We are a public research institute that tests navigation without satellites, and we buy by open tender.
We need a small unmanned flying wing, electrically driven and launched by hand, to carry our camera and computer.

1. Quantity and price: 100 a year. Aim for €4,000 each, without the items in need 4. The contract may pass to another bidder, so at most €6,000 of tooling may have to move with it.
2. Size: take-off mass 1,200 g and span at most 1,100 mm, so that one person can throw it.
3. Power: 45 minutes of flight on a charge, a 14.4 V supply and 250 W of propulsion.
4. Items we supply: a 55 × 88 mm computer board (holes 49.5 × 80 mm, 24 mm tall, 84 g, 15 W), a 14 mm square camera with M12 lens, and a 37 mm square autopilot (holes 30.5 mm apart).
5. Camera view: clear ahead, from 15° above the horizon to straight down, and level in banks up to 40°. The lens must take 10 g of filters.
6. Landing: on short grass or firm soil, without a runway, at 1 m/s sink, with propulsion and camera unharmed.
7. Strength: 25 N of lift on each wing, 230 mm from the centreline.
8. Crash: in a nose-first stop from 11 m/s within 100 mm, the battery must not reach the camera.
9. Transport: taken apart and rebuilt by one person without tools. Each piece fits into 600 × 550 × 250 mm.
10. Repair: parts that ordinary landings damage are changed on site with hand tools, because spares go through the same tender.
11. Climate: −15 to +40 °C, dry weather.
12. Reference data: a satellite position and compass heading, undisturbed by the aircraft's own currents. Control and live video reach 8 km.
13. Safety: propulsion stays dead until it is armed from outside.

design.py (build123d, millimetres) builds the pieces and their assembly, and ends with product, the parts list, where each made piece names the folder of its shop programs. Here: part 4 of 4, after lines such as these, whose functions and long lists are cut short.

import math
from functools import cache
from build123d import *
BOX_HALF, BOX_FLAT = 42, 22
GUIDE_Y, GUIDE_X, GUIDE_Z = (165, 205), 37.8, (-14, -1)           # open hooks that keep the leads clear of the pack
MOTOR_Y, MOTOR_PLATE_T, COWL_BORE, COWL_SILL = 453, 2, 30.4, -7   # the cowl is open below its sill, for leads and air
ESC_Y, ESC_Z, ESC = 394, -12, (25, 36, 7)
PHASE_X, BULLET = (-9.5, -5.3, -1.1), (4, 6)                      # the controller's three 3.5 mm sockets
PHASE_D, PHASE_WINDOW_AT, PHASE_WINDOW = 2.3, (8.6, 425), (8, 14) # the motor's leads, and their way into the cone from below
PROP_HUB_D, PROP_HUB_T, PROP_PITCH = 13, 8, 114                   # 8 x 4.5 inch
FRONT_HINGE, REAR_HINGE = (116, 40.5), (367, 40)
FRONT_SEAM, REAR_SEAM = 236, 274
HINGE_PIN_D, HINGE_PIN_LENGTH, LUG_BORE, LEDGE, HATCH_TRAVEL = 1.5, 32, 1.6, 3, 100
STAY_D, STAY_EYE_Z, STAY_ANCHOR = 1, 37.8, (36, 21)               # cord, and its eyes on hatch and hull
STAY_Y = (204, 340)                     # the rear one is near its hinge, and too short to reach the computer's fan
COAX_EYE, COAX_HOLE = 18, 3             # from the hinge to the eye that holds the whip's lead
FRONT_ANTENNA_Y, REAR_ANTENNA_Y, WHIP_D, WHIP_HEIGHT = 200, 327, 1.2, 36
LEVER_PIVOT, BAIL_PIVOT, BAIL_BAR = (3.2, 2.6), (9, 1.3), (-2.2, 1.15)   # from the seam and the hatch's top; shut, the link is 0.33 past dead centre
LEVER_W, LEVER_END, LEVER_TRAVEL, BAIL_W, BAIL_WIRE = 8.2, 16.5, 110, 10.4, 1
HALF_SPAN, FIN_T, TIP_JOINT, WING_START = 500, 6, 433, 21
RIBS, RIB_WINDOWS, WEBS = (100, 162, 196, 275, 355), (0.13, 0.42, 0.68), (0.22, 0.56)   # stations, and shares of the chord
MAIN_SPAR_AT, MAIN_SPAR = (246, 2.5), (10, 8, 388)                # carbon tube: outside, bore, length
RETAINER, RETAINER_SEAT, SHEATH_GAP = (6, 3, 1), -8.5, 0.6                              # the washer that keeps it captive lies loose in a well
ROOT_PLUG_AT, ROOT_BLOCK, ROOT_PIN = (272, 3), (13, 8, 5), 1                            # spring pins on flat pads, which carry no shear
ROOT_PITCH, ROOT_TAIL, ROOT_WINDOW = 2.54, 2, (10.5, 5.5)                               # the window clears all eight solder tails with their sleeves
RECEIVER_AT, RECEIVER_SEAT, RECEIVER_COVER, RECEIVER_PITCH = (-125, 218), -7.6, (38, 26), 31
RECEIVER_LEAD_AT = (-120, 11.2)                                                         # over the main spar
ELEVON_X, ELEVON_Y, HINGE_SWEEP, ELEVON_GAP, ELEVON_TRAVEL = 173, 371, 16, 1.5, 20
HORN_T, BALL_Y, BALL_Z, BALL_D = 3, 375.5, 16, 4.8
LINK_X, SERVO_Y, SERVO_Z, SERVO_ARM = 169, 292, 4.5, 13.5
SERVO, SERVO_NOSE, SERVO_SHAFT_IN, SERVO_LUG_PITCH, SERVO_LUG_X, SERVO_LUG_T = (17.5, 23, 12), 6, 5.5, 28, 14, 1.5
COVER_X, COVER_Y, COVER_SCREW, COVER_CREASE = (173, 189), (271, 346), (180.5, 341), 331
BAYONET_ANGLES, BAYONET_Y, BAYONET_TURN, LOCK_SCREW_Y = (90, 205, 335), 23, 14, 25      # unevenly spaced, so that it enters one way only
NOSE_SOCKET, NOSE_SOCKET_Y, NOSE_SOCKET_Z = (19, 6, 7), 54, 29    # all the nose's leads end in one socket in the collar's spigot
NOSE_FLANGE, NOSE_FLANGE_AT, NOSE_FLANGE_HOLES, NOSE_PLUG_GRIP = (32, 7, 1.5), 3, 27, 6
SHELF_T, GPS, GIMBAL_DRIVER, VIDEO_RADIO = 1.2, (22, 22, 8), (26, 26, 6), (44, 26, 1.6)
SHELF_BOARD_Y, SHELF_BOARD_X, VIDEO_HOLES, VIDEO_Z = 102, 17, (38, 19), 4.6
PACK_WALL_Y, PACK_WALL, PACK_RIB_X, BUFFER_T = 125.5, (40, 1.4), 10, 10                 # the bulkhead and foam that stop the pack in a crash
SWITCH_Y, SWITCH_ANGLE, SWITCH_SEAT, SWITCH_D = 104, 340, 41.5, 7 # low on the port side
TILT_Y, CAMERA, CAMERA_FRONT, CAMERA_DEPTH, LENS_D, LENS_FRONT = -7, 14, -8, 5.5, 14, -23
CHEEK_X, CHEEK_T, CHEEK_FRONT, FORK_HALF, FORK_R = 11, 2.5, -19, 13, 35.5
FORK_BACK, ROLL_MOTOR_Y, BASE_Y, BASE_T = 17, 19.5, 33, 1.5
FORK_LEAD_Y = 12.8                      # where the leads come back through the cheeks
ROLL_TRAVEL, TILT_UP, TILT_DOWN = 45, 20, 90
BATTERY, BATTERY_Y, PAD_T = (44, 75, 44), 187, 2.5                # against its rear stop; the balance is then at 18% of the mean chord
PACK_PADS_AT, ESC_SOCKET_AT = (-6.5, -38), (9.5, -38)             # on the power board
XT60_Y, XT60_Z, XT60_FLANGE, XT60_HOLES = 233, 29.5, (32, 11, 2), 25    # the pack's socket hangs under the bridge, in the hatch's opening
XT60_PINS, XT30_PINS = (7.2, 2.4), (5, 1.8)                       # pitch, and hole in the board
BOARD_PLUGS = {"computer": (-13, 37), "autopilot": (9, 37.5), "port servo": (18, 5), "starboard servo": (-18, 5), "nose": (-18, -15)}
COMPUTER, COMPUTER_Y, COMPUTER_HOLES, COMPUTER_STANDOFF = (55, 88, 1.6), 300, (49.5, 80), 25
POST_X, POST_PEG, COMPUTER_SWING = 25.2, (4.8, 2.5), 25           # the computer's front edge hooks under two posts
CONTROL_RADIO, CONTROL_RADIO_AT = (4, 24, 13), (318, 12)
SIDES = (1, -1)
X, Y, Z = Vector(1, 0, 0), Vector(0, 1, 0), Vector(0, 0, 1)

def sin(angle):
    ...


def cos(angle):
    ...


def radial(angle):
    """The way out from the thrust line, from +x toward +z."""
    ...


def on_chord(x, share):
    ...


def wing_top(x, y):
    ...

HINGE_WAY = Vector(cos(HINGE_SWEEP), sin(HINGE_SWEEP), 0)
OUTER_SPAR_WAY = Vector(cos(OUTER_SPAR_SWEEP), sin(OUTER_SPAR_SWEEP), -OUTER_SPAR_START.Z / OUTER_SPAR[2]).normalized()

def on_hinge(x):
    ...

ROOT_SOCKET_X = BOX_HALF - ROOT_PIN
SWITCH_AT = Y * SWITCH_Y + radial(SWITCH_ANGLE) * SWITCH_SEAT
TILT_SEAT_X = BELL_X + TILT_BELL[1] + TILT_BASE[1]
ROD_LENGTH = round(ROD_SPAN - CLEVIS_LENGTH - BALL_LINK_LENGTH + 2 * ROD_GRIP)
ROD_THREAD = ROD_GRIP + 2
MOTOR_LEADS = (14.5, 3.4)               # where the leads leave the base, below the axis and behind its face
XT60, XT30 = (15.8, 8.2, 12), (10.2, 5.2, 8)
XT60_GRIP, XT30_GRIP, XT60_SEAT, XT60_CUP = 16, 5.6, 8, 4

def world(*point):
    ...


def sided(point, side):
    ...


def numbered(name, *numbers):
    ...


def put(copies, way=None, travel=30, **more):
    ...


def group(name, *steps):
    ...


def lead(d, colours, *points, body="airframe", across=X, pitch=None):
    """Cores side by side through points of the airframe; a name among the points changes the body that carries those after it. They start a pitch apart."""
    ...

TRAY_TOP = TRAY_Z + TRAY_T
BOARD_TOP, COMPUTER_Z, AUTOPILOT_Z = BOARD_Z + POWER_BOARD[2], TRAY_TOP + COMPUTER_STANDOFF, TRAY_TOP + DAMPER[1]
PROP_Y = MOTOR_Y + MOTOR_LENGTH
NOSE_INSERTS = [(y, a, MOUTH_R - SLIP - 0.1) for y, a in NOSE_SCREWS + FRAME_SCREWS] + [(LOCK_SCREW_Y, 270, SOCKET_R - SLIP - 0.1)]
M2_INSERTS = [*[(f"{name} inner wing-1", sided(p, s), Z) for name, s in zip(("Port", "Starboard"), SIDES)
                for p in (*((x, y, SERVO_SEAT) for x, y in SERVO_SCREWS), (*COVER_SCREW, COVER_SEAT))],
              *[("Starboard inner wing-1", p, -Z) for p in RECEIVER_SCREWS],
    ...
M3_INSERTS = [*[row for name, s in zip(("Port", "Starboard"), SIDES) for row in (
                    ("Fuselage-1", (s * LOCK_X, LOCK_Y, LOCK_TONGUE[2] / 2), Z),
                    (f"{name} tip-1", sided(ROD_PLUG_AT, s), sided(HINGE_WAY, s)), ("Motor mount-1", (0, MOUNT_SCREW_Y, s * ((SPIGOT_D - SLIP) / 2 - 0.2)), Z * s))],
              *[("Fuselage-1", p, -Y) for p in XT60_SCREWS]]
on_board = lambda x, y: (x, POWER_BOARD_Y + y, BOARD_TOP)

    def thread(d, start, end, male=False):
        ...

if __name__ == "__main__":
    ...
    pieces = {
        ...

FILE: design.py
        **{name: {"bought": standard} for name, standard in {
            "Insert M2": "INSERT M2x3", "Nose insert": "INSERT M2.5x4", "Insert M3": "INSERT M3x4",
            "Clevis screw": "ISO7045 M1.6x5", "Arm screw": "ISO7045 M2x4", "Servo screw": "ISO7045 M2x4", "Roll motor screw": "ISO7045 M2x5", "Tray screw": "ISO7045 M2x5",
            "Standoff screw": "ISO7045 M2x6", "Board screw": "ISO7045 M2x4", "Ball screw": "ISO4762 M2x14", "Tilt motor screw": "ISO7045 M2x4", "Stop screw": "ISO7045 M2x8",
            "Holder screw": "ISO4762 M1.6x4", "Camera screw": "ISO4762 M1.6x4", "Keeper screw": "ISO10642 M2x5", "Plate screw": "ISO7045 M2x5", "Radio screw": "ISO7045 M2x5",
            "Flange screw": "ISO7045 M2x5", "Damper screw": "ISO7380 M3x5", "Motor screw": "ISO7380 M3x6", "Socket screw": "ISO7380 M3x6", "Rod plug": "ISO4026 M3x3",
            "Latch nut": "ISO4032 M2", "Board nut": "ISO4032 M2", "Ball nut": "ISO10511 M2", "Damper nut": "ISO4032 M3", "Latch washer": "ISO7089 M2"}.items()},
        "Tip screw": {"bought": "ISO7380 M3x16", "finish": "stainless steel"},
        "Mount screw": {"bought": "ISO7380 M3x6", "finish": "stainless steel"},
        "Receiver screw": {"bought": "ISO7045 M2x4", "finish": "brass"},      # not magnetic, beside the compass
        "Cover screw": {"bought": "ISO7045 M2x5", "finish": "blackened steel"},
        "Nose screw": {"bought": "ISO10642 M2.5x6", "finish": "blackened steel"},
    }
    pieces["Pushrod"]["threads"] = [thread(2, (0, 0, 0), (0, 0, ROD_THREAD), True), thread(2, (0, 0, ROD_LENGTH), (0, 0, ROD_LENGTH - ROD_THREAD), True)]

    bodies = {
        "airframe": ["Fuselage-1"],
        "propeller": ["Motor rotor-1", "Propeller-1", "Propeller washer-1", "Propeller nut-1"],
        "fork": ["Fork-1", "Roll rotor-1", "Tilt stator-1", *numbered("Roll motor screw", 5, 6, 7, 8), *numbered("Tilt motor screw", 1, 2)],
        "camera": ["Camera holder-1", "Camera-1", "Tilt rotor-1", "Camera screw-1", *numbered("Holder screw", 1, 2)],
    }
    joints = [
        {"name": "propeller", "type": "hinge", "on": "airframe", "moves": "propeller", "at": world(0, MOTOR_Y + 8, 0), "axis": list(Y)},
        {"name": "camera roll", "type": "hinge", "on": "airframe", "moves": "fork", "at": world(0, ROLL_MOTOR_Y + 6, 0), "axis": list(Y), "range": [-ROLL_TRAVEL, ROLL_TRAVEL]},
        {"name": "camera tilt", "type": "hinge", "on": "fork", "moves": "camera", "at": world(CHEEK_X, TILT_Y, 0), "axis": list(X), "range": [-TILT_UP, TILT_DOWN]},
    ]
    drives = [
        {"joint": "propeller", "by": ["Motor stator-1", "Motor rotor-1"], "rated": 0.12, "peak": 0.15, "speed": 78000},
        {"joint": "camera roll", "by": ["Roll stator-1", "Roll rotor-1"], "rated": 0.02, "peak": 0.03, "speed": 180},
        {"joint": "camera tilt", "by": ["Tilt stator-1", "Tilt rotor-1"], "rated": 0.012, "peak": 0.018, "speed": 180},
    ]
    inserts = [(f"Insert M{d}-{n}", host, way) for d, table in ((2, M2_INSERTS), (3, M3_INSERTS)) for n, (host, _, way) in enumerate(table, 1)]
    set_inserts = lambda piece, travel=30: [put(copy, way, travel) for copy, host, way in inserts if host == piece]
    # Every screw and plain nut that runs in metal takes low-strength thread lock
    joins = [
        ["Tail cone-1", "Fuselage-1", "glue"], ["Dome-1", "Bezel-1", "glue"], ["Cable bush-1", "Gimbal base-1", "glue"], ["Belly strip-1", "Fuselage-1", "glue"],
        ["Nose skid-1", "Fuselage-1", "glue"], ["Tail skid-1", "Fuselage-1", "glue"], ["Pack buffer-1", "Nose frame-1", "glue"],
        ["Pack block-1", "Pack buffer-1", "glue"],          # double-sided tape
        *[[f"Post pad-{n}", f"Computer post-{n}", "glue"] for n in (1, 2)],
        ["Speed controller-1", "Tail cone-1", "glue"], ["Control radio-1", "Fuselage-1", "glue"],       # foam tape, which peels off
        ["Gimbal driver-1", "Nose frame-1", "glue"], ["Satellite receiver-1", "Receiver cover-1", "glue"],     # foam tape too
        ["Battery pad-1", "Battery tray-1", "glue"],        # its other half is stuck to the pack, and bears 100 N of shear
        ["Battery strap-1", "Battery-1", "tie"],            # closed by its hooks and loops
        ["Controller socket-1", "Power board-1", "solder"],
        *[[f"{name} plug-1", f"{name} socket-1", "press"] for name in ("Battery", "Controller", "Nose")],          # held by their sprung contacts, and pulled by hand
        *[[copy, host, "press"] for copy, host, _ in inserts],      # all inserts are knurled and set hot
        *[[f"Nose insert-{n}", "Nose frame-1" if 3 <= n <= 8 else "Collar-1", "press"] for n in range(1, 10)],
    ]
    loops, stops, slings, wings, hatches = [], [], [], [], []

    for n, (name, s) in enumerate(zip(("port", "starboard"), SIDES), 1):
        own = lambda piece: f"{name.capitalize()} {piece}-1"
        one = lambda piece: f"{piece}-{n}"
        out, (wing_bush, elevon_bush) = X * s, numbered("Hinge bush", 2 * n - 1, 2 * n)
        bodies[f"{name} elevon"] = [own("elevon"), elevon_bush, one("Link ball"), one("Ball screw"), one("Ball nut")]
        bodies[f"{name} servo arm"] = [one("Servo output"), one("Servo arm"), one("Arm screw")]
        bodies[f"{name} pushrod"] = [one("Pushrod"), one("Clevis"), one("Clevis screw"), one("Ball link")]
        joints += [
            {"name": f"{name} elevon", "type": "hinge", "on": "airframe", "moves": f"{name} elevon", "at": world(sided(on_hinge(300), s)), "axis": list(sided(HINGE_WAY, s) * s),
             "range": [-ELEVON_TRAVEL, ELEVON_TRAVEL]},
            {"name": f"{name} servo", "type": "hinge", "on": "airframe", "moves": f"{name} servo arm", "at": world(s * (LINK_X + 5), SERVO_Y, SERVO_Z), "axis": list(X)},
            {"name": f"{name} ball", "type": "ball", "on": f"{name} elevon", "moves": f"{name} pushrod", "at": world(s * LINK_X, BALL_Y, BALL_Z), "axis": list(X)},
        ]
        loops.append({"between": [f"{name} pushrod", f"{name} servo arm"], "type": "ball",           # a pin, whose play lets the rod swing 1 degree sideways
                      "at": world(s * LINK_X, SERVO_Y, SERVO_Z + SERVO_ARM), "axis": list(X)})
        drives.append({"joint": f"{name} elevon", "by": [one("Servo case"), one("Servo output")], "rated": 0.15, "peak": 0.37, "speed": 400})   # through 1.15:1
        joins += [*[[one("Outer spar"), own(piece), "glue"] for piece in ("inner wing", "outer wing")], [one("Spar insert"), one("Outer spar"), "glue"],
                  [own("outer wing"), own("inner wing"), "glue"], [one("Hinge eye"), own("outer wing"), "glue"],
                  [wing_bush, own("inner wing"), "glue"], [elevon_bush, own("elevon"), "glue"],
                  [one("Root plug"), own("inner wing"), "glue"], [one("Root socket"), "Fuselage-1", "glue"],
                  [one("Servo arm"), one("Servo output"), "press"],        # the arm sits on a spline under its screw
                  [one("Pushrod"), one("Clevis"), "glue"], [one("Pushrod"), one("Ball link"), "glue"]]     # screwed in, with thread lock once the elevon is trimmed
        receiver = [group("receiver", put("Receiver cover-1"), put("Satellite receiver-1", Z)), put("@receiver", -Z), put(numbered("Receiver screw", 1, 2), -Z)]
        wings += [
            group(f"{name} wing",
                  put(own("inner wing")), *set_inserts(own("inner wing")), put(one("Root plug"), -out), *(receiver if name == "starboard" else []),
                  put(one("Retaining washer"), path=[list(Z * -RETAINER_SEAT), list(out * -40)]), put(wing_bush, sided(HINGE_WAY, s), 20),
                  put(one("Outer spar"), sided(OUTER_SPAR_WAY, s), 140), put(one("Spar insert"), sided(OUTER_SPAR_WAY, s)), put(own("outer wing"), sided(OUTER_SPAR_WAY, s), 280),
                  put(own("tip"), sided(OUTER_SPAR_WAY, s), 300), *set_inserts(own("tip")), put(one("Tip screw"), sided(OUTER_SPAR_WAY, s)),
                  put(one("Hinge eye"), sided(Z.cross(HINGE_WAY), s)),
                  group(f"{name} elevon", put(own("elevon")), put(elevon_bush, -sided(HINGE_WAY, s))),
                  put(f"@{name} elevon", Z, 40), put(one("Hinge rod"), sided(HINGE_WAY, s), 380), put(one("Rod plug"), sided(HINGE_WAY, s)),   # the rod lines up eye and bushes while their glue sets
                  group(f"{name} servo", put([one("Servo case"), one("Servo output")]), put(one("Servo arm"), -out), put(one("Arm screw"), -out)),
                  put(f"@{name} servo", path=[list(Z * 0.2), list(out * -3.55), list(Z * 40)]),
                  put(numbered("Servo screw", 2 * n - 1, 2 * n), Z),
                  put(own("servo cover"), path=[[0, 4, 0.35], [0, 0, 40]], turn={"at": world(s * COVER_SCREW[0], COVER_Y[0], wing_top(COVER_SCREW[0], COVER_Y[0])), "axis": list(X), "angle": 5}),
                  put(one("Cover screw"), Z),
                  group(f"{name} pushrod", put([one("Ball link"), one("Link ball")]), put(one("Pushrod"), Vector(0, SERVO_Y - BALL_Y, SERVO_Z + SERVO_ARM - BALL_Z)),
                        put(one("Clevis"), Vector(0, SERVO_Y - BALL_Y, SERVO_Z + SERVO_ARM - BALL_Z))),
                  put(f"@{name} pushrod", Z), put(one("Clevis screw"), out), put(one("Ball screw"), -out), put(one("Ball nut"), out)),
            put(f"@{name} wing", out, 200),
            put(one("Wing lock"), -Z, 50),
        ]

    for n, (name, hinge, seam, way) in enumerate((("front", FRONT_HINGE, FRONT_SEAM, 1), ("rear", REAR_HINGE, REAR_SEAM, -1)), 1):
        lid, hook, nuts = f"{name.capitalize()} hatch-1", f"{name.capitalize()} keeper-1", numbered("Latch nut", 2 * n - 1, 2 * n)
        washers, cord = numbered("Latch washer", 2 * n - 1, 2 * n), f"{name.capitalize()} stay-1"
        on_latch = lambda y, z: world(0, seam - way * y, BOX_HALF + z)
        bodies[f"{name} hatch"] = [lid, f"Hatch pin-{n}", f"Latch base-{n}", f"Antenna-{n}", *washers, *nuts]
        bodies[f"{name} lever"], bodies[f"{name} bail"] = [f"Latch lever-{n}"], [f"Latch bail-{n}"]
        joints += [
            {"name": f"{name} hatch", "type": "hinge", "on": "airframe", "moves": f"{name} hatch", "at": world(0, *hinge), "axis": list(X * way), "range": [0, HATCH_TRAVEL],
             "after": {f"{name} latch": LEVER_TRAVEL, f"{name} bail": -90}, "holds_by": "hand"},
            {"name": f"{name} latch", "type": "hinge", "on": f"{name} hatch", "moves": f"{name} lever", "at": on_latch(*LEVER_PIVOT), "axis": list(X * -way), "range": [0, LEVER_TRAVEL],
             "after": {f"{name} bail": -55}, "holds_by": [f"Latch bail-{n}", hook]},
            {"name": f"{name} bail", "type": "hinge", "on": f"{name} lever", "moves": f"{name} bail", "at": on_latch(*BAIL_PIVOT), "axis": list(X * -way), "slack": True},
        ]
        stops.append({"joint": f"{name} hatch", "at": 0, "between": [lid, "Fuselage-1"]})
        joins += [[f"Hatch pin-{n}", lid, "glue"], [f"Antenna-{n}", lid, "glue"], [cord, "Fuselage-1", "tie"]]
        slings.append([cord, "airframe", f"{name} hatch"])
        hatches += [
            group(f"{name} hatch", put(lid), put([f"Latch base-{n}", f"Latch lever-{n}", f"Latch bail-{n}"], Z), put(washers, -Z), put(nuts, -Z), put(f"Antenna-{n}", -Z, 60)),
            put(f"@{name} hatch", Z, 60), put(f"Hatch pin-{n}", X, 70), put(cord, in_place="tied"),
        ]

    radially = lambda name, *numbers: [put(f"{name}-{n}", radial(NOSE_INSERTS[n - 1][1]), 15) for n in numbers]
    order = [
        put("Fuselage-1"),
        *set_inserts("Fuselage-1", 200),
        put("Root socket-1", X), put("Root socket-2", -X),
        put(["Front keeper-1", "Rear keeper-1"], Z), put(numbered("Keeper screw", 1, 2), Z),
        put("Control radio-1", path=[[20, 0, 0], [0, 0, 60]]),
        put("Switch nut-1", -Y, 70), put("Safety switch-1", radial(SWITCH_ANGLE)),
        put("Tail cone-1", Y),
        group("motor",
              put("Motor mount-1"), *set_inserts("Motor mount-1"), put("Motor plate-1", Y), put(numbered("Plate screw", 1, 2, 3, 4), Y),
              put(["Motor stator-1", "Motor rotor-1"], Y), put(numbered("Motor screw", 1, 2, 3, 4), -Y, 40)),
        put("@motor", Y, 40), put("Mount screw-1", Z, 40), put("Mount screw-2", -Z, 40),
        group("electronics tray",
              put("Electronics tray-1"),
              *[step for n in (1, 2) for step in (group(f"post {n}", put(f"Computer post-{n}"), *set_inserts(f"Computer post-{n}"), put(f"Post pad-{n}", Z)), put(f"@post {n}", Z))],
              put(numbered("Board spacer", 1, 2, 3, 4) + numbered("Standoff", 1, 2) + numbered("Damper", 5, 6, 7, 8), Z),
              put(numbered("Standoff screw", 1, 2) + numbered("Tray screw", 7, 8) + numbered("Board nut", 1, 2, 3, 4) + numbered("Damper nut", 5, 6, 7, 8), -Z)),
        put("@electronics tray", path=[[0, 0, 2.2], [0, -330, 0]]), put(numbered("Tray screw", 5, 6), Z, 90),
        # The boards go in, and come out again, through the hatches
        put("Speed controller-1", path=[[0, 0, 4], [0, -62, 0], [0, 0, 70]]),
        group("power board", put("Power board-1"), put("Controller socket-1", Z)),
        put("@power board", path=[[0, 0, 2], [0, -82, 0], [0, 0, 80]]), put(numbered("Board screw", 1, 2, 3, 4), Z, 90),
        put("Pack stop-1", Z, 90), put(numbered("Stop screw", 1, 2), Z, 90),
        put("Controller plug-1", path=[[0, 0, 15], [0, -4, 0], [0, 0, 70]]),
        put("Battery socket-1", path=[[0, -20, 0], [0, 0, 40]]), put(numbered("Socket screw", 1, 2), -Y, 190),
        put("Autopilot-1", Z, 80), put(numbered("Damper screw", 5, 6, 7, 8), Z, 80),
        group("battery tray", put("Battery tray-1"), put("Battery pad-1", Z)),
        put("@battery tray", path=[[0, 0, 1], [0, -180, 0]]), put(numbered("Tray screw", 1, 2, 3, 4), Z, 90),
        group("nose frame",
              put("Nose frame-1"), *radially("Nose insert", *range(3, 9)), *set_inserts("Nose frame-1", 50), put("Pack buffer-1", Y),
              put("Video radio-1", Z, 50), put(numbered("Radio screw", 1, 2), Z, 50), put("Gimbal driver-1", -Z, 50)),
        put("@nose frame", -Y, 90), *radially("Nose screw", *range(3, 9)),
        group("nose",
              put("Collar-1"), *radially("Nose insert", 1, 2, 9), *set_inserts("Collar-1"),
              group("gimbal",
                    put("Gimbal base-1"), put("Cable bush-1", Y), put(["Roll stator-1", "Roll rotor-1"], -Y), put(numbered("Roll motor screw", 1, 2, 3, 4) + numbered("Damper", 1, 2, 3, 4), Y),
                    put(numbered("Damper nut", 1, 2, 3, 4), -Y), put("Fork-1", -Y), put(numbered("Roll motor screw", 5, 6, 7, 8), -Y, 50),
                    group("camera",
                          put("Camera holder-1"), put(["Tilt stator-1", "Tilt rotor-1"], X), put(numbered("Holder screw", 1, 2), -X), put("Camera-1", -Y), put("Camera screw-1", -X)),
                    put("@camera", -Z, 40), put(numbered("Tilt motor screw", 1, 2), X, 40)),
              put("@gimbal", -Y, 40), put(numbered("Damper screw", 1, 2, 3, 4), Y, 40),
              put("Nose socket-1", Y), put(numbered("Flange screw", 1, 2), Y),
              group("dome", put("Bezel-1"), put("Dome-1", -Y), put("Dome gasket-1", Y)),
              put("@dome", -Y, 70, turn={"at": world(0, 0, 0), "axis": list(Y), "angle": -BAYONET_TURN}), *radially("Nose screw", 9),
              put("Nose plug-1", Y)),                             # with the nose held in front of the mouth; the loom comes out to meet it
        put("@nose", -Y, 40), *radially("Nose screw", 1, 2),
        put(["Main spar-1", "Rear joiner-1"], X, 260),
        *wings,
        put(["Computer-1", "Computer cooler-1"], path=[[0, 32 * cos(COMPUTER_SWING), 32 * sin(COMPUTER_SWING)], [0, 0, 70]],
            turn={"at": world(0, COMPUTER_Y - COMPUTER[1] / 2 + 2, COMPUTER_Z + COMPUTER[2]), "axis": list(X), "angle": COMPUTER_SWING}),
        put(numbered("Standoff screw", 3, 4), Z, 60),
        put("Pack block-1", path=[[0, 12, 0], [0, 0, 90]]),
        put("Battery-1", Z, 90), put("Battery strap-1", in_place="threaded"), put("Battery plug-1", path=[[0, -9, 0], [0, 0, 40]]),
        *hatches,
        put(["Belly strip-1", "Nose skid-1", "Tail skid-1"], -Z), put("Propeller-1", Y), put("Propeller washer-1", Y), put("Propeller nut-1", Y),
    ]

    # Rails
    #   14.4 V pack, 4.2 Ah, own 40 A fuse, 25 A at most: XT60 (the isolator) -> power board -> 1 mOhm shunt -> XT30 -> speed controller (30 A) -> three phases -> motor,
    #     which takes 15 A and 250 W at full throttle on a charged pack (16.8 V)
    #   Four branches, each behind a fuse of its own, so that a short in one leaves the others live:
    #   1.5 A, 14.4 V: video radio, and gimbal driver -> roll and tilt motors with their encoders
    #   3 A, converter U1, 5 V 4 A: computer, which feeds its fan, the camera and the camera's inertial sensor
    #   2 A, converter U2, 5 V 3 A: two servos (1 A each at stall), each through its own 1.1 A resettable fuse and root plug
    #   1 A, converter U4, 5 V 2 A: autopilot, which feeds the control radio and, through the starboard root plug, the satellite receiver
    # Signals
    #   autopilot -> power board -> servos; power board -> autopilot: pack current and voltage; autopilot -> speed controller, gimbal driver, computer
    #   safety switch (3.3 V, lamp and contact) -> autopilot: no output is live until it is pressed; satellite receiver and compass -> starboard root plug -> autopilot
    #   camera's inertial sensor and both motors' encoders -> gimbal driver, which closes the stabilising loop
    #   camera -> computer -> video radio -> front whip; control radio -> rear whip
    #   all that enters the nose passes one 26-way plug: each motor's three phases and four encoder cores, six for the inertial sensor, four for the camera
    RED, RETURN, SIGNAL = ["red"], ["black"], ["grey"]
    SUPPLY, PHASES, SERVO_CORES = RED + RETURN, RETURN * 3, ["brown", "red", "orange"]
    plug = lambda name: Vector(on_board(*BOARD_PLUGS[name]))
    pack_pads, controller_plug = Vector(on_board(*PACK_PADS_AT)), Vector(on_board(*ESC_SOCKET_AT)) + Z * (XT30[2] + XT30_GRIP)
    pack_top, controller_z, computer_socket, autopilot_socket = TRAY_TOP + PAD_T + BATTERY[2], ESC_Z + 2.3, COMPUTER_Z + COMPUTER[2] + 4.5, AUTOPILOT_Z + 5.9
    in_guides = lambda side, z: [(side * GUIDE_X, y + k, z) for y in GUIDE_Y[::-1] for k in (5, -5)]
    bend = lambda x, y, z, r, start, end: [(x, y + r * cos(a), z + r * sin(a)) for a in range(start, end + (1 if end > start else -1), 15 if end > start else -15)]
    bullets_y, cups_y, grip_y = ESC_Y - ESC[1] / 2 - BULLET[1], XT60_Y + XT60_SEAT + XT60_CUP, XT60_Y + XT60_SEAT - XT60[2] - XT60_GRIP
    (root_y, root_z), hull_root, wing_root = ROOT_PLUG_AT, ROOT_SOCKET_X - ROOT_BLOCK[2] - ROOT_TAIL, BOX_HALF + ROOT_BLOCK[2] + ROOT_TAIL
    servo_pins, receiver_pins = ((root_y + k * ROOT_PITCH / 2, root_z + k * ROOT_PITCH / 2) for k in (-1, 1))      # three of the lower row, and three of the upper
    driver_front, driver_rear, radio_side = SHELF_BOARD_Y - GIMBAL_DRIVER[1] / 2, SHELF_BOARD_Y + GIMBAL_DRIVER[1] / 2, -VIDEO_RADIO[0] / 2
    POLES = ((XT60_PINS[0] / 2, RED), (-XT60_PINS[0] / 2, RETURN))
    # From the camera's socket along the tilt axis, round the starboard cheek and through the roll motor
    from_camera = lambda z: [(-2, TILT_Y, z), (-6, TILT_Y, z), "fork", (-14, TILT_Y, z), (-18, -5, z), (-20, -1, z), (-20, 7, z), (-18, 11, z), (-14, FORK_LEAD_Y, z),
                             (-5, FORK_LEAD_Y, z), (-2, 14, z), (-0.7, 17, z), (-0.7, 20, z), "airframe", (-0.7, 32, z), (-0.7, 42, z)]
    # Up the back of the bulkhead into the nose's socket; and from its plug round the empty bay ahead of the nose frame
    to_nose_socket = lambda x, y, row: [(x, y - 1.2, 3), (x, y, 7), (x, y, NOSE_SOCKET_Z + row - 6), (x, y + 1.5, NOSE_SOCKET_Z + row - 1.5), (x, NOSE_SOCKET_Y - 1.5, NOSE_SOCKET_Z + row),
                                        (x, NOSE_SOCKET_Y, NOSE_SOCKET_Z + row)]
    from_nose_plug = lambda x, row: [(x, NOSE_SOCKET_Y + NOSE_SOCKET[2] + NOSE_PLUG_GRIP + k, NOSE_SOCKET_Z + row) for k in (0, 1.5)]
    loop = lambda r, start, end: [radial(start + (end - start) * k / 8) * r + Y * (74 + k / 4) for k in range(9)]
    to_driver = lambda x: [(x, 82, -6.5), (x, driver_front - 3, -3.7), (x, driver_front, -3.5)]
    leads = [
        # Pack, speed controller and motor
        *[lead(3.2, colour, (x, grip_y, XT60_Z), (x, 207, XT60_Z), (0.75 * x - 5, 193, 29), (0.55 * x - 10, 180, 28), (0.55 * x - 11, 166, 27), (0.55 * x - 7, 155, pack_top))
          for x, colour in POLES],
        *[lead(3.2, colour, pack_pads + X * x, pack_pads + (x, 0, 6), *bend(x - 4.5, pack_pads.Y + 10, XT60_Z - 30, 10, 180, 105),
               *((x - 4.5 * (1 - k / 12) ** 2, *p[1:]) for k, p in enumerate(bend(0, cups_y, XT60_Z - 10, 10, -90, 90)))) for x, colour in POLES],
        *[lead(3, colour, controller_plug + X * x, controller_plug + (x, 1, 7), (15 + x, 240, 12), (25 + x, 254, 14), (32 + 0.65 * x, 276, 14), (32 + 0.65 * x, 308, 14), (32 + 0.65 * x, 340, 14),
               (24 + x, 358, 7), (13 + x, 367, -4), (7.5 + 0.8 * x, ESC_Y - ESC[1] / 2, controller_z)) for x, colour in ((-2.5, RED), (2.5, RETURN))],
        *[lead(PHASE_D, RETURN, *bend(x, bullets_y, controller_z + 11, 11, 270, 90), (x, 380, 11), (PHASE_WINDOW_AT[0] + k * PHASE_D - 3, 402, 1),     # plugged in from the rear hatch
               *bend(PHASE_WINDOW_AT[0] + k * PHASE_D, 415.5, -9.5, 7.5, 90, 0), *bend(PHASE_WINDOW_AT[0] + k * PHASE_D, 430.5, -16.5, 7.5, 180, 270),
               *bend(k * PHASE_D, MOTOR_Y + MOTOR_LEADS[1] - 7.5, -MOTOR_LEADS[0], 7.5, -75, 0)) for k, x in enumerate(PHASE_X, -1)],
        lead(1, RETURN + SIGNAL, (0, 350, autopilot_socket), (0.5, 353, -6), (2.4, 362, -6), (2.4, ESC_Y - ESC[1] / 2, controller_z), across=Y),
        # Computer, autopilot and servos
        lead(1.8, SUPPLY, plug("computer"), (-15, 306.5, -9.5), (-23, 309, -5), (-31.5, 317, 1), (-32, 327, 11), (-25, 336, 17.5), (-16, 340.5, 15.5), (-13, 341, computer_socket), across=Y),
        lead(1, SUPPLY + SIGNAL * 2, plug("autopilot"), (8.5, 307, -9), (6, 310, -4.5), (2, 315.5, -4.5), (0, 318, autopilot_socket)),
        *[lead(1, SERVO_CORES, (s * hull_root, *servo_pins), (s * (hull_root - 1.5), *servo_pins), (s * 29, 271.5, -1.2), (s * 23, 273, -4), (s * 19, 274, -9), plug(f"{name} servo"),
               across=Y, pitch=ROOT_PITCH) for name, s in zip(("port", "starboard"), SIDES)],
        *[lead(1, SERVO_CORES, *(sided(p, s) for p in ((wing_root, *servo_pins), (wing_root + 4, *servo_pins), *((x, root_y, root_z - 0.7) for x in (65, *RIBS[:2])), (181, 273, 4),
                                                      (189, 277, 4.5), (191.3, SERVO_Y - SERVO_SHAFT_IN - 3, SERVO_Z))), across=Y, pitch=ROOT_PITCH) for s in SIDES],
        lead(1, RETURN + SIGNAL, (16, 340, autopilot_socket), (17.5, 343, -5), (24, 346.5, -1), (26, 346.5, 7), (20, 343, 13), (13, 341.5, 12), (11, 341.5, computer_socket), across=Y),
        # Nose boards and gimbal
        lead(1.2, SUPPLY, plug("nose"), (-18.8, 252.5, -9), (-24, 245, -7), (-32, 232, -10), *in_guides(-1, -11), (-33, 143, -3), (-28, 129, 6), (-28, 118, 8), (-26, 113, 8), (radio_side, 111.5, 8), across=Z),
        lead(1.2, SUPPLY, plug("nose") + Y * 3, (-17, 257, -8), (-11, 256, -4.5), (18, 252, -4.5), (28, 243, -6), (34, 227, -7), *in_guides(1, -7), (32, 142, -7), (25.5, 128, -6.5),
             (22, 120, -4), (21, driver_rear, -3.5), across=Y),
        lead(1, SIGNAL, (16, 328, autopilot_socket), (19, 326, -5), (26, 320, -7), (30.5, 305, -11), (30.5, 245, -11), (33, 228, -11), *in_guides(1, -11), (33, 142, -10), (29, 128, -7), (26.5, 120, -4), (26, driver_rear, -3.5)),
        lead(0.8, PHASES + SIGNAL, (8, BASE_Y - 0.3, 8), (8, 37, 8), (7.2, 43, 7.6), (6.6, 46.5, 10), *to_nose_socket(6.2, 47.5, -1)[2:]),
        lead(0.5, PHASES + SIGNAL, (TILT_SEAT_X, TILT_Y, 0), (17.5, TILT_Y, 0), (19.7, -6.3, 1.3), (20.7, -3, 3.8), (20.5, 7, 2), (18.5, 11, 0), (14, FORK_LEAD_Y, 0), (5, FORK_LEAD_Y, 0), (2, 14, 0),
             (0.9, 17, 0), (0.9, 20, 0), "airframe", (0.9, 32, 0), (0.9, 42, 0), *to_nose_socket(2.5, 47.5, -1), body="fork", across=Z),
        lead(0.9, SIGNAL, *from_camera(-0.9), *to_nose_socket(-0.5, 48.5, -1), body="camera", across=Z),   # inertial sensor
        lead(0.9, SUPPLY, *from_camera(0.45), *to_nose_socket(-3, 47, 1), body="camera", across=Z),        # twin micro-coax: video and supply
        # The loom from the nose's plug has a service loop: the nose comes 80 out, and is unplugged in the open
        lead(0.8, PHASES + SIGNAL, *from_nose_plug(6.2, -1), (3, 73, 25.5), *loop(25, 115, 315), *to_driver(18)),
        lead(0.5, PHASES + SIGNAL, *from_nose_plug(2.5, -1), (0, 72, 24.5), *loop(23, 118, 305), *to_driver(12)),
        lead(0.9, SIGNAL, *from_nose_plug(-0.5, -1), (-4, 72, 27.5), *loop(27, 120, 325), *to_driver(24)),
        lead(0.9, SUPPLY, *from_nose_plug(-3, 1), (0, 73, 31), *loop(31, 70, -190), (-29.5, 82, 13), (-30, 92, 15), (-34, 130, 11), (-37, 147, 0), *in_guides(-1, -6.5)[::-1],
             (-32, 223, -5), (-26, 232, 4), (-20, 243, 14), (-15, 256, 14), (-13, 259, computer_socket)),
        # Radios, satellite receiver and safety switch
        lead(1.5, SIGNAL, (-2, 258.5, computer_socket), (-4, 259, 15), (-12, 255, 21), (-20, 243, 20), (-26, 232, 11), (-32, 221, 0), *in_guides(-1, -3.3), (-33, 143, 2.5), (-31.5, 129, 7),
             (-32, 115, 8), (-29, 107, 8), (radio_side, 105, 8)),
        # Each whip's lead is tied to the eye by its hatch's hinge, and lies in a loop under it that is longer than the open hatch needs;
        # the rear one is tied to an eye in the hull as well, which keeps its loop out of the fan's reach
        lead(1.1, RETURN, (0, FRONT_ANTENNA_Y - 2, BOX_HALF - 6.8), (0, 190, 35.5), (0, 145, STAY_EYE_Z), (0, FRONT_HINGE[0] + COAX_EYE - 2, STAY_EYE_Z), "airframe", (2, 125, 32), (14, 117, 28),
             (19, 104, 27), (8, 95, 28), (-10, 96, 28), (-24, 99, 22), (-29, 99.5, 14), (-27, 99.5, 9), (radio_side, 99.5, 8), body="front hatch"),
        lead(1.1, RETURN, (0, REAR_ANTENNA_Y + 2, BOX_HALF - 6.8), (0, 335, 35.8), (0, 343, STAY_EYE_Z), (0, REAR_HINGE[0] - COAX_EYE + 2, STAY_EYE_Z), "airframe", (1.5, 358, 34), (1, 364, 27),
             (-6, 367, 21), (-17, 366, 18), (-28, 360, 18.5), (-34.5, 351, 20.5), *((-STAY_ANCHOR[0], STAY_Y[1] + k, STAY_ANCHOR[1]) for k in (3, -2)),
             (-37, 334.5, 18.5), (-38.2, 332, 15.5), (-38.4, CONTROL_RADIO_AT[0] + CONTROL_RADIO[1] / 2, 14.5), body="rear hatch"),
        lead(0.9, SUPPLY + SIGNAL, (-38.4, 306, 12), (-37, 300, 9), (-35, 298, 0), (-33, 307, -8), (-28, 324, -6), (-20, 332, -4.5), (-16, 334, autopilot_socket), across=Z),
        lead(0.9, SUPPLY + SIGNAL, (-wing_root, *receiver_pins), (-wing_root - 4, *receiver_pins), (-65, root_y, 5), (-RIBS[0], root_y, 5.5), (-111, 268, 6), (-118, 255, 10),
             (RECEIVER_LEAD_AT[0], MAIN_SPAR_AT[0], RECEIVER_LEAD_AT[1]), (-122, 238, 9.5), (-124, 233, 1), (RECEIVER_AT[0], RECEIVER_AT[1] + GPS[1] / 2, RECEIVER_SEAT + 4),
             across=Y, pitch=ROOT_PITCH),
        lead(0.9, SUPPLY + SIGNAL, (-hull_root, *receiver_pins), (1.5 - hull_root, *receiver_pins), (-29.8, 277, 3.5), (-30, 283, -2), (-30, 292, -9), (-27, 312, -10), (-23, 324, -3.5),
             (-18, 327.5, -4.5), (-16, 328, autopilot_socket), across=Y, pitch=ROOT_PITCH),
        lead(0.8, SUPPLY + SIGNAL, SWITCH_AT - radial(SWITCH_ANGLE) * 6, (29.5, 106, -11.5), (28, 113, -12), (31, 128, -10), (34, 143, -4), *in_guides(1, -3.3)[::-1], (34, 228, -3.3), (32, 240, -4), (31, 254, -7),
             (30.5, 308, -7), (26, 325, -3), (19.5, 333, -4), (16, 334, autopilot_socket), across=Z),
    ]
    cables = [core for cores in leads for core in cores]

    product = {
        "name": "Flying-wing research UAV",
        "yearly": 100,
        "pieces": pieces, "bodies": bodies, "joins": joins, "joints": joints, "loops": loops, "stops": stops, "slings": slings, "drives": drives,
        "cables": cables,
        "order": order,
        "balances": True, "stands": False,
        "show": [
            {"move": {"propeller": 720, "port elevon": 18, "starboard elevon": 18}, "seconds": 1, "steady": True},
            {"move": {"propeller": 1800, "port elevon": -18, "starboard elevon": 18, "camera roll": 40}, "seconds": 1.2, "steady": True},
            {"move": {"propeller": 2880, "port elevon": 18, "starboard elevon": -18, "camera roll": -40, "camera tilt": 30}, "seconds": 1.2, "steady": True},
            {"move": {"propeller": 3960, "port elevon": -10, "starboard elevon": -10, "camera roll": 0, "camera tilt": 85}, "seconds": 1.2, "steady": True},
            {"move": {"propeller": 5040, "port elevon": 0, "starboard elevon": 0, "camera tilt": 0}, "seconds": 1.2, "steady": True},
        ],
        "tools": [{"on": "Camera-1", "at": world(0, TILT_Y + LENS_FRONT, 0), "payload_kg": 0.01}],
        "spec": {"size": [2 * HALF_SPAN, None, None], "grams": 1200, "volts": 14.4, "watts": 250, "run_hours": 0.75,                       # full throttle; about 65 W in cruise
                 "loads": [*({"on": f"{name} inner wing-1", "newtons": 25, "way": list(Z), "at": world(s * 230, on_chord(230, 0.25), wing_top(230, on_chord(230, 0.25)))}
                             for name, s in zip(("Port", "Starboard"), SIDES)),
                           {"on": "Propeller-1", "newtons": 11, "way": list(-Y), "at": world(0, PROP_Y + PROP_HUB_T, 0)},     # static thrust
                           {"on": "Nose frame-1", "newtons": 172, "way": list(-Y), "at": world(0, PACK_WALL_Y + PACK_WALL[1], 0)}]},   # the pack, stopped from 11 m/s in 100 mm
    }
